Hand-over after the visit to the model-car importer.

They want a waterproof digital servo of standard size, to steer 1/10 and 1/8 cars, crawlers and small boats. What they sell now fails in wet mud. They would take 50,000 a year.

**What it must do**
- Stall torque of 20 kg cm (1.96 N m) on 6 V. On 4.8 V packs they want 18 kg cm.
- 60° in 0.13 s or less, unloaded, on 6 V.
- At least 160° of travel. A crash that forces it further mustn't cost it its centre.
- Hold 3.3 kg on a 20 mm horn for as long as the driver likes, or lift it for half of the time with rests between. That horn also sees the full stall force, from any side.
- Less than 1° of free play at the horn when new.
- IP67, in fresh water and mud.
- 65 g at most, with its lead.

**What it must fit**
- Trays with a 44 × 21 mm window and 30 mm of room below the tray's top face.
- Four rubber mounting grommets in 4.4 mm holes, on 49.5 × 10 mm, open towards the ends.
- Output axis on the long centreline, 10.1 mm from the centre of that pattern.
- Horns with the straight 25-tooth spline, 5.9 mm across and 4 mm long, starting 12.4 mm above the tray; M3 horn screw.
- A receiver that gives 4.8 to 6 V and the usual pulse through a three-pin plug of 2.54 mm pitch.

**Cost:** 10 dollars ex works, or they stay with their present supplier.

The maker is a small-drives firm. It has die casting, sintering, presses, plastic and rubber moulding, turning, milling, gear cutting, plating and anodising, and a board line. Suppliers nearby sell motors, magnets, sensors, springs, bearings, cable and fasteners.

The designer's answer:

**What the horn asks of the motor**

Twenty kg cm is 1.96 N m, so a 20 mm horn sees 1.96 / 0.020 = 98 N at stall. Holding 3.3 kg there takes 3.3 × 9.81 × 0.020 = 0.65 N m. Turning 60° in 0.13 s is 77 rpm. The tray's 21 mm width, less two walls, leaves about 17.5 mm for anything round.

A brushed can 17.1 mm across and 20 mm long fits that. On 6 V it gives 10 mN m and 5 A at stall, and 27,800 rpm free. A brushless motor with a magnetic sensor would run cooler and have no brushes to wear, but it needs a three-phase bridge and a dearer motor. Ten dollars decides for the brushed can and a potentiometer.

Lead, fuses and bridge should leave 9.3 mN m, and four meshes at 92 % each pass 0.72 of it. Torque then needs 1.96 / (0.0093 × 0.72) = 293:1. Speed, with 26,700 rpm left after drag, allows 26,700 / 77 = 347:1. But at 293:1 a 4.8 V pack would give only 1.96 × 0.8 = 1.57 N m, or 16 kg cm, and the 18 that they want need 293 × 18 / 16 = 330:1. I take 336:1. On 4.8 V that gives 1.57 × 336 / 293 = 1.80 N m, or 18.3 kg cm, and on 6 V it turns 60° in 0.126 s. It would also lift the 6 V stall to 2.2 N m, and the teeth have nothing to spare, so the controller is to hold the current to 4.7 × 293 / 336 = 4.1 A, which keeps the stall at 1.96 N m. The 4.8 V torque and the speed pass by less than 5 % on estimated losses, so they must be measured on the first trains; if either falls short, the winding must change.

**Four meshes in a narrow room**

Three meshes would need 6.95:1 each, or 63 teeth against 9. Even at module 0.3 such a wheel is over 19 mm across. So there are four: 9:48, 10:53, 10:36 and 10:33, with modules of 0.3, 0.3, 0.4 and 0.5 as the torque grows. In the second mesh 11:51 would stop at 294:1; 10:53 runs on the same centres and takes nothing from the last two meshes, which are loaded most. The output wheel is 17.2 mm across in a room eased to 17.55 mm.

Wheels of that size fill the width, so all the axes stand in line. The motor stands upright at one end and the potentiometer sits under the output at the other. A motor lying down would need a right-angle mesh at 27,000 rpm, with its own setting work. Gears 1 and 3 share a centre pin 10.9 mm from the output, and gear 2 runs on a far pin 9.3 mm beyond that. The far pin lands 0.75 mm from the motor's axis, right above the motor pinion. A moulded bridge therefore spans the pinion and carries the pin, and the second wheel has a hollow hub that drops over the bridge.

The last mesh bears 1.96 / 0.00837 = 234 N on a 4.3 mm face. I estimate 360 to 395 MPa at the wheel roots of the last two meshes. That rules out plastic teeth, while 7075-T6 yields at about 500. Should the 4.1 A limit fail, 395 becomes 395 × 4.7 / 4.1 = 453 MPa, which is still below that. All four wheels are aluminium: the second bears about 310 MPa, which is as much as brass can take. The motor pinion is brass. The other three are hard-drawn phosphor bronze, which the first needs too, since its ten teeth leave only 0.24 mm of metal over the bore. Flank pressure at stall is about 1,100 MPa by estimate, so repeated stalls will dent the teeth. They also tire the roots, as 7075's fatigue strength is only about 160 MPa. Hardened steel would resist both, but it adds heat treatment and finishing to a 10-dollar servo. The choice stays open until the importer says how many stalls the teeth must last.

All gears are turned from bar and hobbed. Sintering is the rival at 50,000 a year, but I expect its tooth errors to use up the 0.03 mm of backlash that I want in the last mesh. A hob can't run out beside a larger wheel, so each pinion that shares an axis with a wheel is a separate piece. Its teeth are turned down to a stub, which is pressed into the wheel.

**The output and its bearings**

A lower bearing wholly under the wheel would lift the wheel by 2.5 mm, so it sits mostly inside it, on a spigot of the case. The bearings' centres are then 8.2 mm apart, with the horn's top 7.4 mm above the upper one. The tooth force, 234 / cos 22° = 252 N, acts 1.65 mm above the lower one. In the worst direction:

- lower: 98 × 7.4 / 8.2 + 252 × 6.55 / 8.2 = 290 N
- upper: 98 × 15.6 / 8.2 + 252 × 1.65 / 8.2 = 237 N

A 6 × 12 × 4 below is rated at about 295 N static; a 6 × 10 × 3, at about 218 N, would be a third over its rating there. Above, I would like the larger one too. But only 4.9 mm lie between the bearing's underside and the horn's level, and a 4 mm bearing with a 1.2 mm O-ring gland needs 5.2. So the upper one is 6 × 10 × 3 and goes 9 % over its static rating at full stall. At the 3.3 kg load it bears a third as much, about 78 N. Its static safety at stall is 218 / 237 = 0.92, and handbooks ask only 0.5 of a slow bearing that needn't run quietly, so it stays.

The shaft is weakest at its 5.1 mm neck, round the M3 thread: 1,960 N mm × 2.55 / 58.5 mm⁴ = 85 MPa in shear. Bending adds 98 × 4.4 × 2.55 / 29.2 = 38 MPa, together 152 MPa by von Mises, under a third of 7075's yield. The horn's hole is blind, so water can't follow the screw.

A lug on the gear meets two ledges in the top case at 95° each way, 5° past the last command. The potentiometer turns 220°, so the stops act first. A pressed steel pin would have only 1.5 mm of rim beside the bearing, so the lug is milled from the gear itself.

**Heat and water in a plastic box**

The winding has 6 V / 5 A = 1.2 Ω and gives 2 mN m per ampere. Holding takes 0.65 / 336 = 1.9 mN m, or 0.97 A and 1.1 W. Lifting takes 1.34 A and 2.2 W, which over half of the time is 1.1 W. I estimate that an all-plastic case sheds 1.5 W. At 85 °C copper resists 24 % more, so the 1.1 W becomes 1.4 W. An aluminium middle would shed more, but the cost aim speaks against it. So there are three mouldings in PA6-GF30, with 0.5° of draft.

At each seam a 0.5 mm tongue squeezes a silicone loop by 0.3 of its 1.3 mm. The loops pass inside the four corner screws, which then need no seals. An O-ring squeezed by 18 % seals the shaft, and a rubber grommet seals the lead. Beside the motor there is no room for the lower groove's inner wall, so for 6 mm the can takes its place.

The centre pin presses with about 200 N on its upper seat. Straight in nylon over 1.25 mm that would be 80 MPa; a 3.6 mm brass bush brings it to 44. The far pin's upper end bears about 70 N over 2.2 mm, or 16 MPa, and sits in the nylon directly. The moulds must be tuned to put every seat within a 0.11 mm zone. Two seats at the zone's edges, leaning together, could still close the last mesh's backlash, which takes only 0.03 / (2 × tan 22°) = 0.037 mm. So its seats need a zone that narrow, and first shots must be tried with gears.

**Putting it together**

Bush, pins and upper gasket go into the middle case. The motor enters from below and is screwed from above; the potentiometer follows. Three cores run from the plug through the grommet to the board, which also takes two motor wires and three potentiometer wires. The thermal fuse is soldered under the board's edge and meets the can in a bead of sealant as the board goes in. The board sits on two pegs, and posts on the bottom cover nip it. Gear 1, gear 2, the output and gear 3 drop in straight, in that order. Then come the top case, the bottom cover and four 2 × 30 screws from below. The potentiometer's wires have a loop, so the board can be lifted out for repair.

**Check against the brief**

- 20 kg cm on 6 V: to be tested. The 4.1 A limit gives 1.96 N m on estimated losses; if they are higher, it must rise and the teeth be worked out again.
- Full stall force on a 20 mm horn, from any side: met by calculation for single stalls; the teeth's life under many is open. The upper bearing goes 9 % over its static rating in the worst direction and may dent, but at a static safety of 0.92 the dents are too slight to matter at a servo's speed.
- 18 kg cm on 4.8 V: not shown yet. I calculate 1.96 × 0.8 × 336 / 293 = 1.80 N m, or 18.3 kg cm. That leaves only 2 % to spare, so it is to be tested.
- Speed: open, at a calculated 0.126 s. That leaves only 3 % to spare, so it is to be tested.
- Travel: met, 180°.
- Centre kept after a crash: to be tested. The stops act before the potentiometer's end, but no sum shows what lug and ledges bear. That must be worked out, for stall and for a shock agreed with the importer.
- 3.3 kg held, or lifted half of the time: to be tested, since a hot winding uses up 1.4 W of the estimated 1.5 W. If it overheats, the middle case must be aluminium.
- Free play: to be tested. Mean sizes give about 0.5°, but seats 0.11 mm too far apart add 0.6° and miss the 1°, so this too needs the narrower zone.
- IP67: to be tested, in water and, with the output turning, in mud.
- Mass: met, 55 g with lead and grease.
- Tray: met. The body is 40.7 × 20.5 mm, 42.1 long over the grommet, and 27.1 mm lie below the tabs; the lead goes through the window first. Holes, axis, spline, screw and plug are as given.
- Receiver's pulse: to be tested, once the position loop is written.
- 10 dollars: not costed. Bought parts and eight hobbed gears must be added up before release. The brushed motor, potentiometer, plastic case and unhardened gears serve it.

At the 4.1 A limit a stalled motor puts about 20 W into the winding, which the sealed case bears for seconds only. The controller must cut the current to 1.1 A, which still holds the 3.3 kg, after 2 s of stall, and lower still at 85 °C; that software, with the 4.1 A limit, is still to be written. A hung program or a shorted bridge would get past it and draw 4.7 A, or 27 W. So the board's supply runs through a thermal fuse, bedded against the can, and a slow 4 A chip fuse on the board, for a short that bypasses the motor and leaves the can cool. On 6 V, 4.7 A means 1.28 Ω in all; the winding's 1.2 Ω leaves 0.08 Ω for lead, bridge and fuses, so the two fuses may have 0.02 Ω between them. The temperature at which the first one opens has to be settled by tests with the motor stalled and the controller's limit disabled.

That temperature, the controller's program and the open points above hold up the release.

design.py (build123d, millimetres) builds the pieces and their assembly, and ends with product, the parts list, where each made piece names the folder of its shop programs. Its other words: bodies: what moves as one, the first standing still; joins: how the copies of a body hold; joints: a tree, each at 0 in the pose drawn; stops: copies that meet at the end of a range; couples: gears, screws, belts and cables; cables: drawn only; order: each copy with the way it comes from, and how far; show: about six seconds of the product at work; yearly: how many are made in a year; spec: the ratings, loads, sizes and flows of such a product; drives: what moves each axis; tools: tool points with their payload; tolerances: datums, sizes and fits that matter, by piece. Part 1 of 2:

FILE: design.py
"""Standard-size waterproof digital servo, 20 kg cm.

Sizes are in the servo's own frame: x along the case toward the output, z up the output axis from the base.
"""

from collections import namedtuple
from math import acos, atan, cos, degrees, radians, sin, sqrt, tan

from build123d import *


# ---- Case, outside
LENGTH, WIDTH, HEIGHT = 40.7, 20.5, 39.5  # widest at the lower seam; the height counts the boss
CORNER_R = 1.2
DRAFT = 0.5
LOWER_SEAM, UPPER_SEAM, SEAM_EDGE = 5.3, 25.7, 0.1
TOP_Z = 38.1
BEVEL_W, BEVEL_H, BEVEL_R, BEVEL_BLEND = 1.9, 1.8, 0.3, 0.25
BASE_BEVEL = 0.8
STEP_W, STEP_Z = 4.5, 1.4  # the cover's stepped corners
OUTPUT_X = 10.1
RING_D, RING_TOP_D, RING_WALL_H, RING_H = 15.2, 13.6, 0.4, 1.0
NOTCHES, NOTCH_D = 8, 2.4
BOSS_D = 10.6
# Standard servo mount: four grommet holes on 49.5 x 10
TAB_Z, TAB_T, TAB_SPAN, TAB_W, TAB_R, TAB_FILLET = 27.1, 2.3, 54.3, 18.3, 1.8, 0.3
MOUNT_X, MOUNT_Y, MOUNT_D, MOUNT_SLOT = 49.5, 10, 4.4, 2.8
RIB_SPAN, RIB_W, RIB_H, RIB_FILLET = 49, 1.8, 1.0, 0.2
LABEL_X, LABEL_L, LABEL_W, LABEL_R, LABEL_T, LABEL_GAP = -10.4, 14.1, 14.6, 1.6, 0.15, 0.15

# ---- Case joints: at each seam a tongue presses a gasket into a groove
Joint = namedtuple("Joint", "length width motor_corner output_corner")  # the groove's outer wall
LOWER_JOINT, UPPER_JOINT = Joint(39.1, 18.9, 5.4, 5.4), Joint(38.7, 18.5, 5.6, 5.0)
JOINT_R, GROOVE_W, GROOVE_WALL, TONGUE_H, TONGUE_PLAY = 2.5, 0.7, 0.9, 0.5, 0.05
GASKET_H, GASKET_LAND, GASKET_SQUEEZE = 1.3, 0.2, 0.3  # squeezed by 23 %, it fills 84 % of its room
GROOVE_DEPTH = TONGUE_H + GASKET_H - GASKET_SQUEEZE
SCREW_X, SCREW_Y = 35.9, 15.7
SCREW_D, SCREW_L, SCREW_THREAD_L, SCREW_PITCH, SCREW_HEAD_D, SCREW_HEAD_H = 2, 30, 8, 0.8, 3.4, 1.3
SCREW_Z, SCREW_SEAT_D, SCREW_CLEAR_D, PILOT_D, PILOT_DEPTH, CORING_L = 2.2, 3.6, 2.2, 1.7, 7.3, 2.7

# ---- Case, inside. The moulds are tuned to the diameters and places of the seats of pins and bearings
FLOOR_T, ROOF_T, ROOF_BEVEL, WEB_T, WEB_SPAN = 1.3, 1.5, 1.0, 1.0, 18.4
BAY_INSET, WELL_D, WELL_DEPTH, WINDOW_L = GROOVE_W, 14, 0.3, 6
DECK_Z, DECK_T, DECK_FILLET = 22.5, 1.3, 0.4
DECK_TOP = DECK_Z + DECK_T
LEAD_IN = 0.2
SEAT_POSITION = 0.11  # the zone in which each seat's axis lies

# ---- Gear train, 336 : 1
# Shift is the pinion's, and topping shortens both gears' teeth, in modules; each tooth is thinned by the backlash, in mm.
Mesh = namedtuple("Mesh", "module pinion wheel centres shift topping backlash")
Gear = namedtuple("Gear", "module teeth shift topping backlash")
PRESSURE_ANGLE = 20
# It is the brass, bronze and aluminium train of this class of servo. At stall the last two meshes' roots bear 395 and 360 MPa (yield 500).
MESH_1 = Mesh(0.3, 9, 48, 8.55, 0.4, 0, 0.025)
MESH_2 = Mesh(0.3, 10, 53, 9.3, 0.45, 0.1, 0.02)
MESH_3 = Mesh(0.4, 10, 36, MESH_2.centres, 0.45, 0.1, 0.02)
MESH_4 = Mesh(0.5, 10, 33, 10.9, 0.5, 0.1, 0.015)


def involute(angle):
    return tan(angle) - angle


def pinion_of(mesh):
    return Gear(mesh.module, mesh.pinion, mesh.shift, mesh.topping, mesh.backlash)


def wheel_of(mesh):
    """Its shift is what the centre distance leaves."""
    teeth, pressure = mesh.pinion + mesh.wheel, radians(PRESSURE_ANGLE)
    working = acos(mesh.module * teeth / 2 * cos(pressure) / mesh.centres)
    both = teeth * (involute(working) - involute(pressure)) / (2 * tan(pressure))
    return Gear(mesh.module, mesh.wheel, round(both - mesh.shift, 3), mesh.topping, mesh.backlash)


def ratio(mesh):
    return mesh.wheel / mesh.pinion


def tip_d(gear):
    return gear.module * (gear.teeth + 2 * (gear.shift + 1 - gear.topping))


def root_d(gear):
    return gear.module * (gear.teeth + 2 * (gear.shift - 1.25))


CENTRE_X = OUTPUT_X - MESH_4.centres
FAR_X = CENTRE_X - MESH_3.centres
MOTOR_X = CENTRE_X - MESH_1.centres
WHEEL_1_T, WHEEL_2_T, WHEEL_3_T, OUTPUT_T = 1.0, 1.3, 2.2, 4.3
WHEEL_GAP, OUTPUT_GAP, TIP_GAP, OUTPUT_ROOM_D = 0.3, 0.5, 0.2, 17.55
END_PLAY, EDGE = 0.05, 0.1  # the end play is that of each thrust face
WIDE_END_PLAY = 0.1  # at both ends of the second gear, and between the first and the third
# The pins are m6 dowels, tight in their seats at both ends: H7 bushes, and holes in the nylon
PIN_D, PIN_BEVEL, CENTRE_PIN_L, FAR_PIN_L, PIN_END_PLAY, PIN_ROOM_D, PIN_PRESS = 2, 0.2, 14, 10, 0.3, 2.03, 0.02
BUSH_D, BUSH_L, BUSH_BOSS_D, BUSH_PROUD, BUSH_FLOOR, BUSH_PRESS = 3.6, 1.45, 5.4, 0.2, 0.5, 0.04
BUSH_Z = DECK_Z + BUSH_FLOOR
GEAR_1_Z = BUSH_Z + BUSH_L + END_PLAY
GEAR_2_Z = GEAR_1_Z + WHEEL_1_T + WHEEL_GAP
OUTPUT_Z = GEAR_2_Z + WHEEL_2_T + WHEEL_GAP
WHEEL_3_Z = OUTPUT_Z + OUTPUT_T + OUTPUT_GAP
TRAIN_TOP = WHEEL_3_Z + WHEEL_3_T
# Each pinion's teeth are turned down to an h6 stub, which is pressed into its wheel's H7 bore. The bore under the stub
# then closes to about 2.02: the first two pinions are reamed larger right through, the third under its stub only.
WHEEL_1_BORE, WHEEL_2_BORE, WHEEL_3_BORE, STUB_PRESS, STUB_3_PRESS = 3.0, 4.0, 5.0, 0.03, 0.04
PINION_1_BORE, PINION_2_BORE, PINION_3_BORE, BORE_RELIEF_D, BORE_RELIEF_L = 2.04, 2.03, 2.01, 2.03, 3.5
PINION_1_L, PINION_3_L = OUTPUT_Z - WIDE_END_PLAY - GEAR_1_Z, TRAIN_TOP - OUTPUT_Z
PINION_2_Z, PINION_2_L, STUB_2_L = 29.3, 5.3, 2.3
HUB_D, HUB_ROOM_D, HUB_FLOOR_T = 10.6, 8.9, 2.0
HUB_H = PINION_2_Z + STUB_2_L - GEAR_2_Z
BRIDGE_D, BRIDGE_T, BRIDGE_ROOF_Z, FAR_PIN_Z = 8.4, 3.5, 26.1, 26.9
FAR_BOSS_D = 4.2
MOTOR_PINION_Z, MOTOR_PINION_L = 24.3, 1.4

# ---- Output. Spline: the 25T servo standard, 5.9 across and straight, with an M3 horn screw
SPLINE_TEETH, SPLINE_D, SPLINE_ROOT_D, SPLINE_LAND, SPLINE_GROOVE = 25, 5.9, 5.2, 0.18, 0.1
SPLINE_Z, SPLINE_TOP, SPLINE_BEVEL = HEIGHT, 43.5, 0.45
NECK_D, NECK_W, NOSE_D, NOSE_L = 5.1, 0.4, 5.6, 0.35  # the broach's run-out, and the journal's lead-in for the O-ring
HORN_THREAD, HORN_PITCH, HORN_DEPTH, HORN_DRILL_DEPTH, HORN_SINK_D, HORN_SINK_ANGLE = 3, 0.5, 6, 7.5, 4.0, 120
UPPER_BEARING, LOWER_BEARING = (6, 10, 3), (6, 12, 4)  # MR106ZZ and MR126ZZ
POCKET_PRESS, SPIGOT_PRESS, RECESS_PRESS = 0.06, 0.02, 0.01  # each ring is also shut in between shoulders
UPPER_BEARING_Z = TRAIN_TOP + TIP_GAP
LOWER_BEARING_Z = GEAR_2_Z + EDGE
SPIGOT_TOP = LOWER_BEARING_Z + LOWER_BEARING[2] - EDGE
SHOULDER_Z = UPPER_BEARING_Z - 2 * END_PLAY
SHAFT_PLAY, SHOULDER_D, BEARING_BOSS_D, SKIRT_D = 0.01, 6.5, 12.6, 14
SEAL_BORE, SEAL_CORD, SEAL_GLAND_D, SEAL_GLAND_H, SHAFT_HOLE_D = 5.8, 1.0, 7.6, 1.2, 6.3  # squeezed by 18 %
PEDESTAL_D, RELIEF_D, RELIEF_H = 7.4, 10.6, 0.2
COLLAR_D, BRACE_T, BRACE_SPAN = 9.6, 1.2, 3.4
DRIVE_Z = LOWER_BEARING_Z + LOWER_BEARING[2] + RELIEF_H
TRAVEL, STOP_ANGLE = 90, 95  # each way from neutral: the last command, and the hard stop
LUG_R, LUG_W, LUG_H, LUG_FILLET, STOP_W = 7.3, 3.0, 2.6, 2.6, 3.4

# ---- Motor, potentiometer, board and lead
MOTOR_D, MOTOR_L, MOTOR_PLAY, MOTOR_BOSS_D, MOTOR_BOSS_H, MOTOR_SEAT_D = 17.1, 20, 0.1, 6.15, 1.6, 6.2
MOTOR_SHAFT_D, MOTOR_REAR_D, MOTOR_REAR_H, MOTOR_TAG_SPAN = 1.5, 5, 1.2, 12.1
KNURL_TEETH, KNURL_D, KNURL_GROOVE = 12, 1.59, 0.12
MOTOR_SCREW_SPAN, MOTOR_SCREW_ANGLE, MOTOR_SCREW_L, MOTOR_HEAD_D, MOTOR_HEAD_H = 10.2, 30, 3.5, 3.5, 0.5
MOTOR_THREAD, MOTOR_PITCH, MOTOR_THREAD_L = 2, 0.4, 2.8
PARTITION_T, PARTITION_Z, PARTITION_FROM, PARTITION_TO = 1.2, 12.3, 3.5, 6
POT_D, POT_FLATS, POT_H, POT_PLAY, POT_WALL, POT_SHAFT_D, POT_HOLE_D = 12, 11, 4.5, 0.1, 1.0, 2.5, 2.56
POT_TAG_X, POT_TAG_PITCH, POT_TAG_L = 4, 2.2, 1.8
BLADE_T, BLADE_L = 1.5, 2.6
DRIVE_W, DRIVE_L, DRIVE_DEPTH, COUPLER_L, COUPLER_PRESS = 3.2, 4.8, 2.6, 4.5, 0.04
SOCKET_W, SOCKET_L, SOCKET_R, GRIP_D, GRIP_SPAN, GRIP_PRESS = 1.64, 2.8, 0.5, 0.6, 1.1, 0.08
POT_SCREW_R, POT_SCREW_ANGLE, POT_SCREW_L, POT_BOSS_D, POT_WASHER_D, POT_WASHER_T = 8.1, 150, 4, 4.2, 5.5, 0.4
BOARD_Z, BOARD_T, BOARD_X0, BOARD_X1, BOARD_W, BOARD_CORNER = 10.8, 1.0, -0.5, 18.6, 17.1, 5.3
LEDGES, LEDGE_T = ((1.0, 6.5), (10.8, 6.3)), 1.4  # x, and the y to which each reaches in
PEG_D, PEG_HOLE_D, PEG_Y, POST_Y, POST_W, BOARD_NIP = 1.0, 1.1, 7.2, 6.6, 2.0, 0.04
PEGS = [(LEDGES[0][0], side * PEG_Y) for side in (1, -1)]
FUSE_T, FUSE_W, FUSE_L, FUSE_GAP = 1.2, 3.0, 7.0, 0.1  # the thermal fuse hangs from the board, and sealant fills its gap to the can
POWER_HOLE_D, POT_WIRE_HOLE_D = 0.9, 0.6
MOTOR_PADS = [(2.6, 4.5), (2.6, -4.5)]
LEAD_PADS = [(13.6, 2.3), (13.6, 0), (13.6, -2.3)]  # signal, plus, minus
POT_PADS = [(16.9, 1.7), (16.9, 0), (16.9, -1.7)]  # plus, wiper, minus
CORE_D, CORE_PITCH, MOTOR_WIRE_D, POT_WIRE_D = 1.2, 1.25, 1.0, 0.6
LOOP_X, LOOP_W, LOOP_DROP = 10, 2.8, 2.3
LEAD_Z, NOTCH_W, NOTCH_TOP, GROMMET_FLANGE, GROMMET_RIM = 6.7, 6, 8.1, 0.8, 0.7
SIDE_SQUEEZE, TOP_SQUEEZE = 0.4, 0.2  # on each face of the grommet's neck
BOOT_L, BOOT_W, BOOT_H, PASSAGE_D, PASSAGE_PITCH = 0.6, 5.6, 2.8, 1.05, 1.6
COIL_X, COIL_Y, COIL_STRAIGHT, COIL_R, COIL_STEP, COIL_HALF_TURNS = 6.4, 9.6, 21, 8.2, 0.7, 5
PLUG_L, PLUG_W, PLUG_T, PLUG_PITCH = 14, 7.9, 2.7, 2.54  # JR servo plug

LOW = (Align.CENTER, Align.CENTER, Align.MIN)
HIGH = (Align.CENTER, Align.CENTER, Align.MAX)


def up(z, x=0):
    return Plane((x, 0, z))


def down(z, x=0):
    return Plane((x, 0, z), x_dir=(1, 0, 0), z_dir=(0, 0, -1))


def lean(height):
    """What the draft takes off a width over this height."""
    return 2 * height * tan(radians(DRAFT))


def polar(radius, angle):
    return radius * cos(radians(angle)), radius * sin(radians(angle))


def case_outline(rise):
    """The case's section, so far along its drafted walls from the lower seam."""
    with BuildSketch() as outline:
        RectangleRounded(LENGTH - lean(rise), WIDTH - lean(rise), CORNER_R - lean(rise) / 2)
    return outline.sketch


def joint_outline(joint, inset):
    """A line that follows a gasket's groove, which passes inside the corner screws."""
    with BuildSketch() as outline:
        Rectangle(joint.length - 2 * inset, joint.width - 2 * inset)
        for end, corner in ((0, joint.motor_corner), (-1, joint.output_corner)):
            chamfer(outline.vertices().group_by(Axis.X)[end], corner - inset * (2 - sqrt(2)))
        fillet(outline.vertices(), JOINT_R - inset)
    return outline.sketch


def joint_band(joint, play=0):
    """The groove, or what lies in it with this play on each side."""
    with BuildSketch() as band:
        add(joint_outline(joint, play))
        add(joint_outline(joint, GROOVE_W - play), mode=Mode.SUBTRACT)
    return band.sketch


def tongue(joint):
    """It hangs below z = 0."""
    with BuildPart() as ridge:
        extrude(joint_band(joint, TONGUE_PLAY), amount=TONGUE_H, dir=(0, 0, -1))
        chamfer(ridge.edges().group_by(Axis.Z)[0], EDGE)
    return ridge.part


def pot_outline(more=0):
    with BuildSketch() as outline:
        Circle(POT_D / 2 + more)
        Rectangle(2 * POT_D, POT_FLATS + 2 * more, mode=Mode.INTERSECT)
    return outline.sketch


def half_section(*corners):
    """The section of a turned piece, from (diameter, z) corners."""
    with BuildSketch(Plane.XZ) as section:
        with BuildLine():
            Polyline(*[(d / 2, z) for d, z in corners], close=True)
        make_face()
    return section.sketch


def bush_socket():
    """What is cored out for a bush, below z = 0."""
    d, depth = BUSH_D - BUSH_PRESS, BUSH_L - BUSH_PROUD
    with BuildPart() as socket:
        revolve(half_section((0, 0), (d + 2 * EDGE, 0), (d, -LEAD_IN), (d, -depth), (0, -depth)).faces())
    return socket.part


def half_tooth(gear, radius):
    """Half the angle that an involute tooth takes up at this radius."""
    pressure = radians(PRESSURE_ANGLE)
    roll = acos(min(1, gear.module * gear.teeth / 2 * cos(pressure) / radius))
    at_pitch = (2 * gear.shift * tan(pressure) - gear.backlash / gear.module) / gear.teeth
    return 90 / gear.teeth + degrees(at_pitch + involute(pressure) - involute(roll))


def tooth_gaps(gear):
    """All that the hob takes from round a gear; the first tooth points along +x."""
    module, teeth = gear.module, gear.teeth
    root, tip = root_d(gear) / 2, tip_d(gear) / 2 + module / 20
    start = max(root, module * teeth / 2 * cos(radians(PRESSURE_ANGLE)))
    radii = [start + (tip - start) * (k / 4) ** 1.5 for k in range(5)]
    foot, land = half_tooth(gear, root), half_tooth(gear, tip)
    with BuildLine() as tooth:
        for side in (-1, 1):
            Spline(*[polar(r, side * half_tooth(gear, r)) for r in radii])
            if start > root:
                Line(polar(root, side * foot), polar(start, side * foot))
        Line(polar(tip, -land), polar(tip, land))
        ThreePointArc(polar(root, foot), polar(root, 180 / teeth), polar(root, 360 / teeth - foot))
    outline = Wire([edge.rotate(Axis.Z, 360 * k / teeth) for k in range(teeth) for edge in tooth.edges()])
    return Face(Wire.make_circle(tip + module), [outline])


def spline_outline():
    land, groove, half = degrees(SPLINE_LAND / SPLINE_D), degrees(SPLINE_GROOVE / SPLINE_ROOT_D), 180 / SPLINE_TEETH
    tooth = [(SPLINE_ROOT_D, groove - half), (SPLINE_D, -land), (SPLINE_D, land), (SPLINE_ROOT_D, half - groove)]
    return [polar(d / 2, angle + 2 * half * k) for k in range(SPLINE_TEETH) for d, angle in tooth]


# ---------------------------------------------------------------- Case
def make_top_case():
    seam = UPPER_SEAM - LOWER_SEAM
    bevel_z, roof_z, stop_z = TOP_Z - BEVEL_H, TOP_Z - ROOF_T, OUTPUT_Z + OUTPUT_T + WHEEL_GAP
    shoulder = seam + bevel_z - TAB_Z
    bearing_top = UPPER_BEARING_Z + UPPER_BEARING[2]
    bush_z = TRAIN_TOP + END_PLAY
    far_z = PINION_2_Z + PINION_2_L + WIDE_END_PLAY
    socket, ridge = bush_socket(), tongue(UPPER_JOINT)
    with BuildPart() as case:
        # Shell with its bevelled top; its broken edge marks the upper seam
        with BuildSketch(up(TAB_Z)) as parting:
            add(case_outline(seam))
        extrude(amount=UPPER_SEAM - TAB_Z)
        chamfer(case.edges().group_by(Axis.Z)[0], SEAM_EDGE)
        extrude(parting.sketch, amount=(bevel_z - TAB_Z), taper=DRAFT)
        with BuildSketch(up(bevel_z)):
            add(case_outline(shoulder))
        with BuildSketch(up(TOP_Z)):
            RectangleRounded(LENGTH - lean(shoulder) - 2 * BEVEL_W, WIDTH - lean(shoulder) - 2 * BEVEL_W, BEVEL_R)
        loft(ruled=True)
        fillet(case.edges().filter_by_position(Axis.Z, bevel_z - EDGE, bevel_z + EDGE) + case.edges().group_by(Axis.Z)[-1], BEVEL_BLEND)
        # Mounting tabs with open holes, root fillets and ribs
        with BuildSketch(up(TAB_Z)):
            RectangleRounded(TAB_SPAN, TAB_W, TAB_R)
            with GridLocations(MOUNT_X, MOUNT_Y, 2, 2):
                Circle(MOUNT_D / 2, mode=Mode.SUBTRACT)
            with GridLocations(TAB_SPAN, MOUNT_Y, 2, 2):
                Rectangle(TAB_SPAN - MOUNT_X, MOUNT_SLOT, mode=Mode.SUBTRACT)
        extrude(amount=TAB_T)
        roots = case.edges().filter_by(Axis.Y).filter_by_position(Axis.Z, TAB_Z + TAB_T - EDGE, TAB_Z + TAB_T + EDGE)
        fillet(roots.filter_by_position(Axis.X, -LENGTH / 2, LENGTH / 2), TAB_FILLET)
        with BuildSketch(up(TAB_Z + TAB_T)):
            SlotOverall(RIB_SPAN, RIB_W)
        rib = extrude(amount=RIB_H, mode=Mode.PRIVATE)
        add(rib.solid().fillet(RIB_FILLET, rib.edges().group_by(Axis.Z)[-1]))
        # Notched ring and boss round the output
        with BuildPart(mode=Mode.PRIVATE) as ring:
            revolve(half_section((0, 0), (RING_D, 0), (RING_D, RING_WALL_H), (RING_TOP_D, RING_H), (BOSS_D, RING_H),
                                 (BOSS_D, HEIGHT - TOP_Z), (0, HEIGHT - TOP_Z)).faces())
            fillet(ring.edges().group_by(Axis.Z)[-1], EDGE)
            with PolarLocations(RING_D / 2, NOTCHES):
                Cylinder(NOTCH_D / 2, RING_H, align=LOW, mode=Mode.SUBTRACT)
        with Locations((OUTPUT_X, 0, TOP_Z)):
            add(ring.part)
        # Recess for the label
        with BuildSketch(down(TOP_Z, LABEL_X)):
            RectangleRounded(LABEL_L + 2 * LABEL_GAP, LABEL_W + 2 * LABEL_GAP, LABEL_R + LABEL_GAP)
        extrude(amount=LABEL_T, mode=Mode.SUBTRACT)
        # Gear room with the tongue round it, both eased for the output wheel
        with BuildSketch(up(UPPER_SEAM)):
            add(joint_outline(UPPER_JOINT, GROOVE_W - TONGUE_PLAY))
        room = extrude(amount=roof_z - UPPER_SEAM, taper=DRAFT, mode=Mode.PRIVATE)
        add(room.solid().chamfer(ROOF_BEVEL, None, room.edges().group_by(Axis.Z)[-1]), mode=Mode.SUBTRACT)
        with Locations((0, 0, UPPER_SEAM)):
            add(ridge)
        with Locations((OUTPUT_X, 0, stop_z)):
            depth = stop_z - UPPER_SEAM + TONGUE_H
            Cone((OUTPUT_ROOM_D + lean(depth)) / 2, OUTPUT_ROOM_D / 2, depth, align=HIGH, mode=Mode.SUBTRACT)
        # Bosses for the bearing and both pins, tied by webs
        for x, d, z in ((OUTPUT_X, BEARING_BOSS_D, UPPER_BEARING_Z + EDGE), (CENTRE_X, BUSH_BOSS_D, bush_z + BUSH_PROUD), (FAR_X, FAR_BOSS_D, far_z)):
            with Locations((x, 0, z)):
                Cylinder(d / 2, roof_z - z, align=LOW)
        with BuildSketch(down(roof_z)):
            with Locations((FAR_X, 0)):
                Rectangle(OUTPUT_X - FAR_X, WEB_T, align=(Align.MIN, Align.CENTER))
            with Locations((FAR_X, 0), (CENTRE_X, 0)):
                Rectangle(WEB_T, WEB_SPAN)
        extrude(amount=ROOF_T)
        # Two stops, each square to the flank of the output's lug and clear of the third wheel
        with BuildSketch(down(roof_z, OUTPUT_X)):
            for side, flank in ((1, Align.MIN), (-1, Align.MAX)):
                with Locations(Rot(0, 0, side * STOP_ANGLE) * Pos(UPPER_JOINT.width / 2, side * (LUG_W - lean(roof_z - stop_z)) / 2)):
                    Rectangle(UPPER_JOINT.width / 2 - SHOULDER_D / 2 - 1, STOP_W, align=(Align.MAX, flank))
            with Locations((-MESH_4.centres, 0)):
                Circle(tip_d(wheel_of(MESH_3)) / 2 + TIP_GAP, mode=Mode.SUBTRACT)
        extrude(amount=roof_z - stop_z, taper=DRAFT)
        # Bearing pocket, O-ring gland and shaft hole
        pocket = UPPER_BEARING[1] - POCKET_PRESS
        mouth = pocket + 3 * LEAD_IN
        with BuildPart(mode=Mode.PRIVATE) as seat:
            revolve(half_section((0, stop_z), (mouth, stop_z), (mouth, UPPER_BEARING_Z + EDGE), (pocket, UPPER_BEARING_Z + EDGE + 2 * LEAD_IN),
                                 (pocket, bearing_top), (SEAL_GLAND_D + 2 * EDGE, bearing_top), (SEAL_GLAND_D, bearing_top + LEAD_IN),
                                 (SEAL_GLAND_D, bearing_top + SEAL_GLAND_H), (SHAFT_HOLE_D, bearing_top + SEAL_GLAND_H),
                                 (SHAFT_HOLE_D, HEIGHT), (0, HEIGHT)).faces())
        with Locations((OUTPUT_X, 0)):
            add(seat.part, mode=Mode.SUBTRACT)
        # Pin sockets, and screw pilots that run on to core the corners
        with Locations(down(bush_z + BUSH_PROUD, CENTRE_X)):
            add(socket, mode=Mode.SUBTRACT)
            Cylinder(PIN_ROOM_D / 2, BUSH_Z + CENTRE_PIN_L + PIN_END_PLAY - bush_z - BUSH_PROUD, align=HIGH, mode=Mode.SUBTRACT)
        with Locations(down(far_z, FAR_X)):
            CounterSinkHole(PIN_D / 2, PIN_D / 2 + LEAD_IN, FAR_PIN_Z + FAR_PIN_L + PIN_END_PLAY - far_z, 90)
        with Locations(down(UPPER_SEAM)):
            with GridLocations(SCREW_X, SCREW_Y, 2, 2):
                CounterSinkHole(PILOT_D / 2, SCREW_D / 2, PILOT_DEPTH, 60)
                with Locations((0, 0, -PILOT_DEPTH)):
                    Cone(PILOT_D / 2 - EDGE, PILOT_D / 2, CORING_L, align=HIGH, mode=Mode.SUBTRACT)
    return case.part


def make_middle_case():
    height = UPPER_SEAM - LOWER_SEAM
    lip_z = LOWER_SEAM - TONGUE_H
    bridge_top = PINION_2_Z - WIDE_END_PLAY
    socket, ridge = bush_socket(), tongue(LOWER_JOINT)
    with BuildPart() as case:
        # Walls, whose broken edge marks the lower seam
        with BuildSketch(up(LOWER_SEAM)):
            add(case_outline(0))
        extrude(amount=height, taper=DRAFT)
        chamfer(case.edges().group_by(Axis.Z)[0], SEAM_EDGE)
        # The bays above and below the deck
        with BuildSketch(up(DECK_TOP)):
            add(joint_outline(UPPER_JOINT, GROOVE_W + GROOVE_WALL))
        bay = extrude(amount=UPPER_SEAM - DECK_TOP, mode=Mode.PRIVATE)
        add(bay.solid().fillet(DECK_FILLET, bay.edges().group_by(Axis.Z)[0]), mode=Mode.SUBTRACT)
        with BuildSketch(up(LOWER_SEAM)):
            add(joint_outline(LOWER_JOINT, BAY_INSET))
        extrude(amount=DECK_Z - LOWER_SEAM, taper=DRAFT, mode=Mode.SUBTRACT)
        # The upper gasket's groove, whose inner wall stays under the second wheel, and the tongue for the lower one
        for section, depth in ((joint_band(UPPER_JOINT), GROOVE_DEPTH), (joint_outline(UPPER_JOINT, 0), WHEEL_GAP)):
            with BuildSketch(up(UPPER_SEAM)):
                add(section)
            extrude(amount=-depth, mode=Mode.SUBTRACT)
        with Locations((0, 0, LOWER_SEAM)):
            add(ridge)
        # Curved partition of the motor well
        well = (MOTOR_D + MOTOR_PLAY) / 2
        with BuildSketch(down(DECK_Z, MOTOR_X)):
            Rectangle(2 * PARTITION_TO, WEB_SPAN)
            with Locations(Rot(0, 0, 180)):
                Circle(well + PARTITION_T)
                Circle(well, mode=Mode.SUBTRACT)
            with Locations((PARTITION_FROM, 0)):
                Rectangle(MOTOR_D, WEB_SPAN, align=(Align.MIN, Align.CENTER), mode=Mode.INTERSECT)
        extrude(amount=DECK_Z - PARTITION_Z, taper=DRAFT)
        # Ledges for the board, and two pegs that locate it
        for x, y in LEDGES:
            with BuildSketch(down(DECK_Z, x)):
                with GridLocations(0, WEB_SPAN / 2 + y, 1, 2):
                    Rectangle(LEDGE_T, WEB_SPAN / 2 - y)
            extrude(amount=DECK_Z - BOARD_Z - BOARD_T, taper=DRAFT)
        with Locations(*[(x, y, BOARD_Z + BOARD_T) for x, y in PEGS]):
            pegs = Cylinder(PEG_D / 2, BOARD_T - EDGE, align=HIGH, mode=Mode.PRIVATE)
        add([peg.chamfer(LEAD_IN, None, peg.edges().group_by(Axis.Z)[0]) for peg in pegs.solids()])
        # Keyed seat of the potentiometer, with the boss for its screw
        with BuildSketch(down(DECK_Z, OUTPUT_X)):
            add(pot_outline(POT_WALL))
        extrude(amount=POT_H, taper=DRAFT)
        with Locations(down(DECK_Z - POT_H, OUTPUT_X)):
            with PolarLocations(POT_SCREW_R, 1, -POT_SCREW_ANGLE):
                Cone((POT_BOSS_D + lean(POT_H)) / 2, POT_BOSS_D / 2, POT_H, align=HIGH)
                CounterSinkHole(PILOT_D / 2, PILOT_D / 2 + EDGE, POT_H, 60)
        with BuildSketch(up(DECK_Z - POT_H, OUTPUT_X)):
            add(pot_outline((POT_PLAY + lean(POT_H)) / 2))
        extrude(amount=POT_H, taper=DRAFT, mode=Mode.SUBTRACT)
        # Pedestal and collar for the lower bearing, cut back so that the first wheel passes
        brace_z = UPPER_SEAM - WHEEL_GAP
        for d, z in ((PEDESTAL_D, LOWER_BEARING_Z), (COLLAR_D, brace_z)):
            with BuildSketch(up(DECK_TOP, OUTPUT_X)):
                Circle(d / 2)
                with Locations((-MESH_4.centres, 0)):
                    Circle(tip_d(wheel_of(MESH_1)) / 2 + TIP_GAP, mode=Mode.SUBTRACT)
            extrude(amount=z - DECK_TOP)
        with Locations((OUTPUT_X, 0, LOWER_BEARING_Z)):
            Cylinder((LOWER_BEARING[0] + SPIGOT_PRESS) / 2, SPIGOT_TOP - LOWER_BEARING_Z, align=LOW)
        chamfer(case.edges().group_by(Axis.Z)[-1], 2 * LEAD_IN)
        # Braces, which lead the last mesh's force from the pedestal to the walls
        inset = GROOVE_W + GROOVE_WALL / 2
        with BuildSketch(up(DECK_TOP, OUTPUT_X)):
            with GridLocations(BRACE_SPAN, 0, 2, 1):
                Rectangle(BRACE_T, UPPER_JOINT.width - 2 * inset)
            Rectangle(UPPER_JOINT.length / 2 - inset - OUTPUT_X, BRACE_T, align=(Align.MIN, Align.CENTER))
        extrude(amount=brace_z - DECK_TOP)
        # Passage of the potentiometer's shaft, whose upper end centres it
        with Locations((OUTPUT_X, 0, DECK_Z)):
            Cone((POT_HOLE_D + lean(SPIGOT_TOP - DECK_Z)) / 2, POT_HOLE_D / 2, SPIGOT_TOP - DECK_Z, align=LOW, mode=Mode.SUBTRACT)
        # Seat of the centre pin's bush
        with Locations((CENTRE_X, 0, BUSH_Z + BUSH_L - BUSH_PROUD)):
            Cylinder(BUSH_BOSS_D / 2, BUSH_L - BUSH_PROUD, align=HIGH)
            add(socket, mode=Mode.SUBTRACT)
        # Bridge over the motor pinion, which carries the far pin and lets the first wheel pass
        with BuildSketch(up(DECK_TOP, FAR_X)):
            Circle(BRIDGE_D / 2)
            Rectangle(BRIDGE_T, BRIDGE_D + 1, mode=Mode.INTERSECT)
        extrude(amount=bridge_top - DECK_TOP, taper=DRAFT)
        with Locations((FAR_X, 0, bridge_top)):
            CounterSinkHole((PIN_D - PIN_PRESS) / 2, PIN_D / 2 + EDGE, bridge_top - FAR_PIN_Z, 60)
        # The motor's pilot and screw holes
        with Locations((MOTOR_X, 0, DECK_Z)):
            Cone((MOTOR_SEAT_D + lean(DECK_T)) / 2, (MOTOR_SEAT_D - lean(BRIDGE_ROOF_Z - DECK_TOP)) / 2, BRIDGE_ROOF_Z - DECK_Z, align=LOW, mode=Mode.SUBTRACT)
            with PolarLocations(MOTOR_SCREW_SPAN / 2, 2, MOTOR_SCREW_ANGLE):
                Cylinder(SCREW_CLEAR_D / 2, DECK_T, align=LOW, mode=Mode.SUBTRACT)
        # Screw passages, cored from both ends
        with Locations(up(LOWER_SEAM), down(UPPER_SEAM)):
            with GridLocations(SCREW_X, SCREW_Y, 2, 2):
                Cone((SCREW_CLEAR_D + lean(height / 2)) / 2, SCREW_CLEAR_D / 2, height / 2, align=LOW, mode=Mode.SUBTRACT)
        # Notch for the grommet
        with BuildSketch(up(lip_z, LENGTH / 2)):
            Rectangle(2 * (LENGTH - LOWER_JOINT.length + BAY_INSET), NOTCH_W)
        extrude(amount=NOTCH_TOP - lip_z, taper=DRAFT, mode=Mode.SUBTRACT)
    return case.part


def make_bottom_cover():
    with BuildPart() as cover:
        with BuildSketch(down(LOWER_SEAM)):
            add(case_outline(0))
        extrude(amount=LOWER_SEAM, taper=DRAFT)
        chamfer(cover.edges().group_by(Axis.Z)[0], BASE_BEVEL)
        # Stepped corners
        with BuildSketch():
            with GridLocations(LENGTH, WIDTH, 2, 2):
                RectangleRounded(2 * STEP_W, 2 * STEP_W, SCREW_SEAT_D / 2 + LEAD_IN)
        extrude(amount=STEP_Z, mode=Mode.SUBTRACT)
        # Gasket groove and tray, which is eased for the motor's can
        with BuildSketch(up(LOWER_SEAM)):
            add(joint_band(LOWER_JOINT))
        extrude(amount=-GROOVE_DEPTH, mode=Mode.SUBTRACT)
        with BuildSketch(up(FLOOR_T)):
            add(joint_outline(LOWER_JOINT, GROOVE_W + GROOVE_WALL))
        tray = extrude(amount=LOWER_SEAM - FLOOR_T, mode=Mode.PRIVATE)
        add(tray.solid().fillet(FLOOR_T / 2, tray.edges().group_by(Axis.Z)[0]), mode=Mode.SUBTRACT)
        with Locations((MOTOR_X, 0, DECK_Z - MOTOR_L - LEAD_IN)):
            Cylinder((MOTOR_D + MOTOR_PLAY) / 2, LOWER_SEAM, align=LOW, mode=Mode.SUBTRACT)
        # At its two flanks the can itself is the groove's inner wall
        with Locations((MOTOR_X, 0, LOWER_SEAM)):
            Box(WINDOW_L, LOWER_JOINT.width - GROOVE_W, GROOVE_DEPTH, align=HIGH, mode=Mode.SUBTRACT)
        # Posts that nip the board, one opposite each of its ledges
        for x, _ in LEDGES:
            with BuildSketch(up(FLOOR_T, x)):
                with GridLocations(0, 2 * POST_Y + POST_W, 1, 2):
                    Rectangle(LEDGE_T, POST_W)
            extrude(amount=BOARD_Z + BOARD_NIP - FLOOR_T, taper=DRAFT)
        # Well for the motor's rear boss and tags
        with Locations((MOTOR_X, 0, FLOOR_T)):
            Cone(WELL_D / 2 - WELL_DEPTH, WELL_D / 2, WELL_DEPTH, align=HIGH, mode=Mode.SUBTRACT)
        # Head seats and screw holes, which lie outside the gaskets and need no seals
        with GridLocations(SCREW_X, SCREW_Y, 2, 2):
            for d, depth in ((SCREW_SEAT_D, SCREW_Z), (SCREW_CLEAR_D, LOWER_SEAM)):
                Cylinder(d / 2, depth, align=LOW, mode=Mode.SUBTRACT)
    return cover.part


def gasket(joint):
    """Its waist sticks in the groove, and it narrows to a land above and below."""
    with BuildPart() as loop:
        extrude(joint_band(joint), amount=GASKET_H / 2, dir=(0, 0, 1), taper=degrees(atan((GROOVE_W - GASKET_LAND) / GASKET_H)))
        mirror(about=Plane.XY)
    return loop.part


def make_upper_gasket():
    return gasket(UPPER_JOINT)


def make_lower_gasket():
    return gasket(LOWER_JOINT)


def make_grommet():
    """Its z runs along the lead, from the case's outer face; its y is the servo's z, from the lead."""
    lip_y, seam_y, top_y = LOWER_SEAM - TONGUE_H - LEAD_Z, LOWER_SEAM - LEAD_Z, NOTCH_TOP - LEAD_Z
    skirt = (LENGTH - LOWER_JOINT.length) / 2
    wall = skirt + BAY_INSET + EDGE / 2
    neck, flange = NOTCH_W + 2 * SIDE_SQUEEZE, NOTCH_W + 2 * GROMMET_RIM
    steps = [  # from z, to z, width, from y, to y
        (-wall - GROMMET_FLANGE, -wall, flange, seam_y, top_y + GROMMET_RIM),
        (-wall, 0, neck, seam_y - TOP_SQUEEZE, top_y + TOP_SQUEEZE),
        (-skirt - GROOVE_W, -skirt, neck, lip_y, seam_y),  # carries the tongue across the notch
        (0, GROMMET_FLANGE, flange, seam_y, top_y + GROMMET_RIM),
    ]
    with BuildPart() as grommet:
        for z0, z1, width, y0, y1 in steps:
            with BuildSketch(up(z0)):
                with Locations((0, y0)):
                    Rectangle(width, y1 - y0, align=(Align.CENTER, Align.MIN))
            extrude(amount=z1 - z0)
        with BuildSketch(up(GROMMET_FLANGE)):
            RectangleRounded(BOOT_W, BOOT_H, CORE_D)
        extrude(amount=BOOT_L)
        # Each core has a passage of its own, which grips it
        with BuildSketch():
            with GridLocations(PASSAGE_PITCH, 0, 3, 1):
                Circle(PASSAGE_D / 2)
        extrude(amount=wall + GROMMET_FLANGE, both=True, mode=Mode.SUBTRACT)
    return grommet.part


def make_label():
    with BuildPart() as label:
        with BuildSketch():
            RectangleRounded(LABEL_L, LABEL_W, LABEL_R)
        extrude(amount=LABEL_T)
    return label.part


# ---------------------------------------------------------------- Gears
def make_output_gear():
    """Its z = 0 is the wheel's underside."""
    gear = wheel_of(MESH_4)
    journal, recess = UPPER_BEARING[0] - SHAFT_PLAY, LOWER_BEARING[1] - RECESS_PRESS
    skirt, drive, shoulder, spline_z, top = (z - OUTPUT_Z for z in (LOWER_BEARING_Z, DRIVE_Z, SHOULDER_Z, SPLINE_Z, SPLINE_TOP))
    seat, neck = drive - RELIEF_H, spline_z - NECK_W
    with BuildPart() as output:
        # Wheel with its skirt and recess for the lower bearing, shoulder, journal and neck
        revolve(half_section((0, drive), (RELIEF_D, drive), (RELIEF_D, seat), (recess, seat), (recess, skirt + LEAD_IN), (recess + 2 * LEAD_IN, skirt),
                             (SKIRT_D - 2 * EDGE, skirt), (SKIRT_D, skirt + EDGE), (SKIRT_D, 0), (tip_d(gear) - 2 * EDGE, 0), (tip_d(gear), EDGE),
                             (tip_d(gear), OUTPUT_T - LEAD_IN), (tip_d(gear) - 2 * LEAD_IN, OUTPUT_T), (SHOULDER_D, OUTPUT_T),
                             (SHOULDER_D, shoulder), (journal, shoulder), (journal, neck - NOSE_L), (NOSE_D, neck),
                             (NECK_D, neck), (NECK_D, spline_z), (0, spline_z)).faces())
        extrude(tooth_gaps(gear), amount=OUTPUT_T, dir=(0, 0, 1), mode=Mode.SUBTRACT)
        # Stop lug
        with BuildSketch(up(OUTPUT_T)) as lug:
            Rectangle(LUG_R + 1, LUG_W, align=(Align.MIN, Align.CENTER))
            Circle(LUG_R, mode=Mode.INTERSECT)
            Circle(SHOULDER_D / 2)
            fillet(lug.vertices().filter_by_position(Axis.X, 0, SHOULDER_D / 2), LUG_FILLET)
        extrude(amount=LUG_H)
        # Spline, with its bevelled end
        with BuildSketch(up(spline_z)):
            Polygon(*spline_outline(), align=None)
        extrude(amount=top - spline_z)
        revolve(half_section((SPLINE_D - 2 * SPLINE_BEVEL, top), (journal, top), (journal, top - SPLINE_BEVEL - (journal - SPLINE_D) / 2)).faces(), mode=Mode.SUBTRACT)
        # Thread for the horn screw, blind so that no water passes
        core, sink = HORN_THREAD - HORN_PITCH, (HORN_SINK_D - HORN_THREAD) / 2 / tan(radians(HORN_SINK_ANGLE / 2))
        revolve(half_section((0, top), (HORN_SINK_D, top), (HORN_THREAD, top - sink), (HORN_THREAD, top - HORN_DEPTH),
                             (core, top - HORN_DEPTH), (core, top - HORN_DRILL_DEPTH),
                             (0, top - HORN_DRILL_DEPTH - core / 2 / tan(radians(70)))).faces(), mode=Mode.SUBTRACT)
        # Slot for the coupler
        with BuildSketch(up(drive)):
            SlotOverall(DRIVE_L, DRIVE_W)
        extrude(amount=DRIVE_DEPTH, mode=Mode.SUBTRACT)
    return output.part


def make_coupler():
    """Pressed into the output's slot, it grips the potentiometer's blade between four ribs, without play."""
    with BuildPart() as coupler:
        with BuildSketch():
            SlotOverall(DRIVE_L + COUPLER_PRESS, DRIVE_W + COUPLER_PRESS)
        extrude(amount=DRIVE_DEPTH)
        chamfer(coupler.edges().group_by(Axis.Z)[-1], LEAD_IN)
        # Flat ends keep the gate's mark out of the fit
        Box(COUPLER_L, DRIVE_L, DRIVE_DEPTH, align=LOW, mode=Mode.INTERSECT)
        with BuildSketch():
            RectangleRounded(SOCKET_L, SOCKET_W, SOCKET_R)
            with GridLocations(GRIP_SPAN, BLADE_T - GRIP_PRESS + GRIP_D, 2, 2):
                Circle(GRIP_D / 2, mode=Mode.SUBTRACT)
        extrude(amount=DRIVE_DEPTH, mode=Mode.SUBTRACT)
        # Funnel at the mouth
        with BuildSketch():
            RectangleRounded(SOCKET_L + 2 * LEAD_IN, SOCKET_W + 2 * LEAD_IN, SOCKET_R + LEAD_IN)
        extrude(amount=3 * LEAD_IN, taper=30, mode=Mode.SUBTRACT)
    return coupler.part


def make_motor_pinion():
    gear, bore = pinion_of(MESH_1), MOTOR_SHAFT_D
    with BuildPart() as pinion:
        Cylinder(tip_d(gear) / 2, MOTOR_PINION_L, align=LOW)
        chamfer(pinion.edges().filter_by(GeomType.CIRCLE), EDGE)
        with Locations((0, 0, MOTOR_PINION_L)):
            CounterSinkHole(bore / 2, bore / 2 + EDGE, MOTOR_PINION_L, 90)
        extrude(tooth_gaps(gear), amount=MOTOR_PINION_L, dir=(0, 0, 1), mode=Mode.SUBTRACT)
    return pinion.part


def stub_pinion(gear, length, stub_d, stub_l, bore, relieved=False):
    """A pinion on a gear pin, with its stub at the top and a lead-in at each end of its bore."""
    relief = [(BORE_RELIEF_D, length - EDGE + (BORE_RELIEF_D - bore) / 2), (BORE_RELIEF_D, length - BORE_RELIEF_L), (bore, length - BORE_RELIEF_L - EDGE / 5)]
    with BuildPart() as pinion:
        revolve(half_section((bore, EDGE), (bore + 2 * EDGE, 0), (tip_d(gear) - 2 * EDGE, 0), (tip_d(gear), EDGE), (tip_d(gear), length - stub_l),
                             (stub_d, length - stub_l), (stub_d, length - EDGE), (stub_d - 2 * EDGE, length), (bore + 2 * EDGE, length),
                             *(relief if relieved else [(bore, length - EDGE)])).faces())
        extrude(tooth_gaps(gear), amount=length, dir=(0, 0, 1), mode=Mode.SUBTRACT)
    return pinion.part


def make_pinion_1():
    return stub_pinion(pinion_of(MESH_2), PINION_1_L, WHEEL_1_BORE + STUB_PRESS, WHEEL_1_T, PINION_1_BORE)


def make_pinion_2():
    return stub_pinion(pinion_of(MESH_3), PINION_2_L, WHEEL_2_BORE + STUB_PRESS, STUB_2_L, PINION_2_BORE)


def make_pinion_3():
    return stub_pinion(pinion_of(MESH_4), PINION_3_L, WHEEL_3_BORE + STUB_3_PRESS, WHEEL_3_T, PINION_3_BORE, relieved=True)


def flat_wheel(gear, thickness, bore):
    with BuildPart() as wheel:
        Cylinder(tip_d(gear) / 2, thickness, align=LOW)
        chamfer(wheel.edges().group_by(Axis.Z)[-1], EDGE)
        with Locations((0, 0, thickness)):
            CounterSinkHole(bore / 2, bore / 2 + EDGE, thickness, 90)
        extrude(tooth_gaps(gear), amount=thickness, dir=(0, 0, 1), mode=Mode.SUBTRACT)
    return wheel.part


def make_wheel_1():
    return flat_wheel(wheel_of(MESH_1), WHEEL_1_T, WHEEL_1_BORE)


def make_wheel_3():
    return flat_wheel(wheel_of(MESH_3), WHEEL_3_T, WHEEL_3_BORE)


def make_wheel_2():
    """Its hollow hub covers the bridge."""
    gear, room = wheel_of(MESH_2), HUB_H - HUB_FLOOR_T
    with BuildPart() as wheel:
        revolve(half_section((HUB_ROOM_D, 0), (tip_d(gear) - 2 * EDGE, 0), (tip_d(gear), EDGE), (tip_d(gear), WHEEL_2_T), (HUB_D, WHEEL_2_T),
                             (HUB_D, HUB_H - LEAD_IN), (HUB_D - 2 * LEAD_IN, HUB_H), (WHEEL_2_BORE + 2 * EDGE, HUB_H), (WHEEL_2_BORE, HUB_H - EDGE),
                             (WHEEL_2_BORE, room), (HUB_ROOM_D, room)).faces())
        extrude(tooth_gaps(gear), amount=WHEEL_2_T, dir=(0, 0, 1), mode=Mode.SUBTRACT)
    return wheel.part


def make_bush():
    # Its outside is knurled, and drawn plain at the crests
    with BuildPart() as bush:
        Cylinder(BUSH_D / 2, BUSH_L, align=LOW)
        # Its lower end leads into the case, and the pin enters at the upper one
        chamfer(bush.edges().filter_by(GeomType.CIRCLE), EDGE)
        with Locations((0, 0, BUSH_L)):
            CounterSinkHole(PIN_D / 2, PIN_D / 2 + LEAD_IN, BUSH_L, 90)
    return bush.part


# ---------------------------------------------------------------- Board
def board_outline():
    half = BOARD_W / 2
    side = [(BOARD_X0, half), (BOARD_X1 - BOARD_CORNER, half), (BOARD_X1, half - BOARD_CORNER)]
    return [(x, -y) for x, y in side] + side[::-1]


def make_board():
    with BuildPart() as board:
        with BuildSketch():
            Polygon(*board_outline(), align=None)
            with Locations(*MOTOR_PADS, *LEAD_PADS):
                Circle(POWER_HOLE_D / 2, mode=Mode.SUBTRACT)
            with Locations(*POT_PADS):
                Circle(POT_WIRE_HOLE_D / 2, mode=Mode.SUBTRACT)
            with Locations(*PEGS):
                Circle(PEG_HOLE_D / 2, mode=Mode.SUBTRACT)
        extrude(amount=BOARD_T)
    return board.part


# ---------------------------------------------------------------- Bought parts
def make_motor():
    # The front face is that of the standard 17 mm can; its length, rear end and shaft are the servo winding's.
    with BuildPart() as motor:
        Cylinder(MOTOR_D / 2, MOTOR_L, align=HIGH)
        fillet(motor.edges().group_by(Axis.Z)[-1], 0.6)
        chamfer(motor.edges().group_by(Axis.Z)[0], 0.3)
        Cylinder(MOTOR_BOSS_D / 2, MOTOR_BOSS_H, align=LOW)
        chamfer(motor.edges().group_by(Axis.Z)[-1], 0.3)
        Hole(MOTOR_SHAFT_D / 2 + 0.02, MOTOR_L - 1)
        with PolarLocations(MOTOR_SCREW_SPAN / 2, 2, MOTOR_SCREW_ANGLE):
            Hole(MOTOR_THREAD / 2, MOTOR_THREAD_L)
        with Locations((0, 0, -MOTOR_L)):
            Cylinder(MOTOR_REAR_D / 2, MOTOR_REAR_H, align=HIGH)
            with PolarLocations(MOTOR_TAG_SPAN / 2, 2, MOTOR_SCREW_ANGLE):
                Box(0.3, 1.6, MOTOR_REAR_H, align=HIGH)
    return motor.part


def make_motor_shaft():
    """Its end is knurled for the pinion."""
    with BuildPart() as shaft:
        with Locations((0, 0, MOTOR_PINION_Z - DECK_Z)):
            Cylinder(MOTOR_SHAFT_D / 2, MOTOR_L, align=HIGH)
        with BuildSketch(up(MOTOR_PINION_Z - DECK_Z)):
            Circle(KNURL_D / 2)
            with PolarLocations(KNURL_D / 2, KNURL_TEETH):
                RegularPolygon(KNURL_GROOVE, 4, mode=Mode.SUBTRACT)
        extrude(amount=MOTOR_PINION_L)
    return shaft.part

def make_potentiometer():
    with BuildPart() as pot:
        extrude(pot_outline(), amount=-POT_H)
        Hole(POT_SHAFT_D / 2 + 0.02, POT_H - 1)
        with Locations((POT_TAG_X, 0, -POT_H)):
            with GridLocations(0, POT_TAG_PITCH, 1, 3):
                Box(0.3, 1, POT_TAG_L, align=HIGH)
    return pot.part


def make_potentiometer_shaft():
    flats_z = SPIGOT_TOP + EDGE - DECK_Z
    with BuildPart() as shaft:
        with Locations((0, 0, flats_z)):
            Cylinder(POT_SHAFT_D / 2, flats_z + POT_H - 1.05, align=HIGH)
        with BuildSketch(up(flats_z)):
            Circle(POT_SHAFT_D / 2)
            Rectangle(POT_SHAFT_D + 1, BLADE_T, mode=Mode.INTERSECT)
        extrude(amount=BLADE_L)
        chamfer(shaft.edges().group_by(Axis.Z)[-1], LEAD_IN)
    return shaft.part


def bearing_ring(size, inner):
    bore, outside, width = size
    split = bore + (outside - bore) / 4
    with BuildPart() as ring:
        with BuildSketch():
            Circle((split if inner else outside) / 2)
            Circle((bore if inner else split + 0.06) / 2, mode=Mode.SUBTRACT)
        extrude(amount=width)
        chamfer(ring.edges().filter_by(GeomType.CIRCLE).group_by(SortBy.RADIUS)[0 if inner else -1], EDGE)
    return ring.part


def make_upper_inner_ring():
    return bearing_ring(UPPER_BEARING, True)


def make_upper_outer_ring():
    return bearing_ring(UPPER_BEARING, False)


def make_lower_inner_ring():
    return bearing_ring(LOWER_BEARING, True)


def make_lower_outer_ring():
    return bearing_ring(LOWER_BEARING, False)


def dowel(length):
    with BuildPart() as pin:
        Cylinder(PIN_D / 2, length, align=LOW)
        chamfer(pin.edges().filter_by(GeomType.CIRCLE), PIN_BEVEL)
    return pin.part


def make_centre_pin():
    return dowel(CENTRE_PIN_L)


def make_far_pin():
    return dowel(FAR_PIN_L)


def cross_screw(d, length, head_d, head_h):
    with BuildPart() as screw:
        Cylinder(d / 2, length, align=HIGH)
        chamfer(screw.edges().group_by(Axis.Z)[0], d / 8)
        Cylinder(head_d / 2, head_h, align=LOW)
        fillet(screw.edges().group_by(Axis.Z)[-1], head_h / 2)
        with BuildSketch(down(head_h)):
            Rectangle(d, d / 4)
            Rectangle(d / 4, d)
        extrude(amount=d / 2.5, taper=8, mode=Mode.SUBTRACT)
    return screw.part


def make_case_screw():
    return cross_screw(SCREW_D, SCREW_L, SCREW_HEAD_D, SCREW_HEAD_H)


def make_motor_screw():
    return cross_screw(MOTOR_THREAD, MOTOR_SCREW_L, MOTOR_HEAD_D, MOTOR_HEAD_H)


def make_potentiometer_screw():
    """Its washer head laps the potentiometer's rim."""
    with BuildPart() as screw:
        add(cross_screw(SCREW_D, POT_SCREW_L, SCREW_HEAD_D, SCREW_HEAD_H + POT_WASHER_T))
        Cylinder(POT_WASHER_D / 2, POT_WASHER_T, align=LOW)
    return screw.part


def make_shaft_seal():
    with BuildPart() as ring:
        Torus((SEAL_BORE + SEAL_CORD) / 2, SEAL_CORD / 2)
    return ring.part


def make_thermal_fuse():
    """Its x = 0 faces the motor's can, and its top meets the board."""
    with BuildPart() as fuse:
        Box(FUSE_T, FUSE_W, FUSE_L, align=(Align.MIN, Align.CENTER, Align.MAX))
    return fuse.part


def make_plug():
    """Its wires enter at x = 0, and its keying bevels run along one side."""
    with BuildPart() as plug:
        Box(PLUG_L, PLUG_T, PLUG_W, align=(Align.MIN, Align.CENTER, Align.CENTER))
        chamfer(plug.edges().filter_by(Axis.X).group_by(Axis.Y)[-1], 0.6)
        for x, size, depth in ((0, 1.6, 2), (PLUG_L, 1.0, 6)):
            with BuildSketch(Plane.YZ.offset(x)):
                with GridLocations(0, PLUG_PITCH, 1, 3):
                    Rectangle(size, size)
            extrude(amount=depth, both=True, mode=Mode.SUBTRACT)
    return plug.part


# ---------------------------------------------------------------- Places
LYING = Pos(0, 0, WIDTH / 2) * Rot(90, 0, 0)
OUT, IN, FLIP = [0, -1, 0], [0, 1, 0], Rot(180, 0, 0)


def at(x, y, z, turn=0):
    return LYING * Pos(x, y, z) * Rot(0, 0, turn)


def point(x, y, z):
    return [x, -z, y + WIDTH / 2]


def way(x, y, z):
    return [x, -z, y]


def meshing(gear, turn, mate, side):
    """The turn at which a mate's teeth enter those of a gear; side is the angle at which the mate stands."""
    return side + 180 + 180 / mate.teeth - (turn - side) * gear.teeth / mate.teeth


GEAR_3_TURN = meshing(wheel_of(MESH_4), 0, pinion_of(MESH_4), 180)
GEAR_2_TURN = meshing(wheel_of(MESH_3), GEAR_3_TURN, pinion_of(MESH_3), 180)
GEAR_1_TURN = meshing(wheel_of(MESH_2), GEAR_2_TURN, pinion_of(MESH_2), 0)
MOTOR_TURN = meshing(wheel_of(MESH_1), GEAR_1_TURN, pinion_of(MESH_1), 180)
CORNERS = [(sx * SCREW_X / 2, sy * SCREW_Y / 2) for sx, sy in ((1, 1), (-1, -1), (1, -1), (-1, 1))]
MOTOR_SCREWS = [polar(MOTOR_SCREW_SPAN / 2, MOTOR_SCREW_ANGLE + half) for half in (0, 180)]
PLUG_AT = (COIL_X - PLUG_L / 2, COIL_Y - 2.6, PLUG_W / 2)


def lead_core(k):
    """One core of the 250 mm lead: from its pad, through the grommet, and round a hank behind the case to the plug."""
    side, (pad_x, pad_y) = 1 - k, LEAD_PADS[k]
    y, floor = side * PASSAGE_PITCH, CORE_D / 2 + (1 + side) * CORE_PITCH
    boot, bend = LENGTH / 2 + GROMMET_FLANGE + BOOT_L, LEAD_Z - 2.5
    stations = [
        (point(pad_x, pad_y, BOARD_Z), way(0, 0, -1)),
        (point(LOWER_JOINT.length / 2 - BAY_INSET - GROMMET_FLANGE - LEAD_IN, y, LEAD_Z), [1, 0, 0]),
        (point(boot, y, LEAD_Z), [1, 0, 0]),
        (point(boot + bend, y - 1.8, LEAD_Z - bend), [0, 0.8, -0.6]),
    ]
    x, radius = COIL_X + COIL_STRAIGHT / 2, COIL_R
    stations.append(([x + radius, COIL_Y, floor], [0, 1, 0]))
    for half in range(COIL_HALF_TURNS):
        out = (-1) ** half
        x = COIL_X + out * COIL_STRAIGHT / 2
        if half:
            stations.append(([x, COIL_Y - out * radius, floor], [out, 0, 0]))
            radius -= COIL_STEP
            stations.append(([x + out * (radius + COIL_STEP / 2), COIL_Y - out * COIL_STEP / 2, floor], [0, out, 0]))
        stations.append(([x, COIL_Y + out * radius, floor], [-out, 0, 0]))
    x, contact = COIL_X - COIL_STRAIGHT / 2, PLUG_AT[2] + side * PLUG_PITCH
    middle = (COIL_Y + radius + PLUG_AT[1]) / 2
    stations.append(([x, COIL_Y + radius, floor], [-1, 0, 0]))
    stations.append(([x - middle + PLUG_AT[1], middle, (floor + contact) / 2], [0, -1, (contact - floor) / 8]))
    stations.append(([x, PLUG_AT[1], contact], [1, 0, 0]))
    stations.append(([PLUG_AT[0] + 2, PLUG_AT[1], contact], [1, 0, 0]))
    return [["case", place, heading] for place, heading in stations]


def motor_wire(k):
    (pad_x, pad_y), z = MOTOR_PADS[k], (FLOOR_T + DECK_Z - MOTOR_L) / 2
    tag_x, tag_y = polar(MOTOR_TAG_SPAN / 2, MOTOR_SCREW_ANGLE + 7 + 180 * k)
    return [["case", point(MOTOR_X + tag_x, tag_y, z), [1, 0, 0]], ["case", point(pad_x - 4.5, tag_y, z), [1, 0, 0]],
            ["case", point(pad_x, pad_y, z + 4.5), OUT], ["case", point(pad_x, pad_y, BOARD_Z), OUT]]


def pot_wire(k):
    """Its loop lets the board be lifted out of the case."""
    (pad_x, pad_y), y, z = POT_PADS[k], (1 - k) * POT_TAG_PITCH, DECK_Z - POT_H - POT_TAG_L + POT_WIRE_D / 2
    low, radius = z - LOOP_DROP, sqrt(LOOP_W ** 2 + LOOP_DROP ** 2) / 2
    stations = [
        (point(OUTPUT_X + POT_TAG_X, y, z), [-1, 0, 0]),
        (point(LOOP_X, y, z), [-1, 0, 0]),
        (point(LOOP_X - radius, y - LOOP_W / 2, z - LOOP_DROP / 2), way(0, -LOOP_W, -LOOP_DROP)),
        (point(LOOP_X, y - LOOP_W, low), [1, 0, 0]),
        (point(pad_x - low + BOARD_Z + BOARD_T, pad_y, low), [1, 0, 0]),
        (point(pad_x, pad_y, BOARD_Z + BOARD_T), IN),
    ]
    return [["case", place, heading] for place, heading in stations]
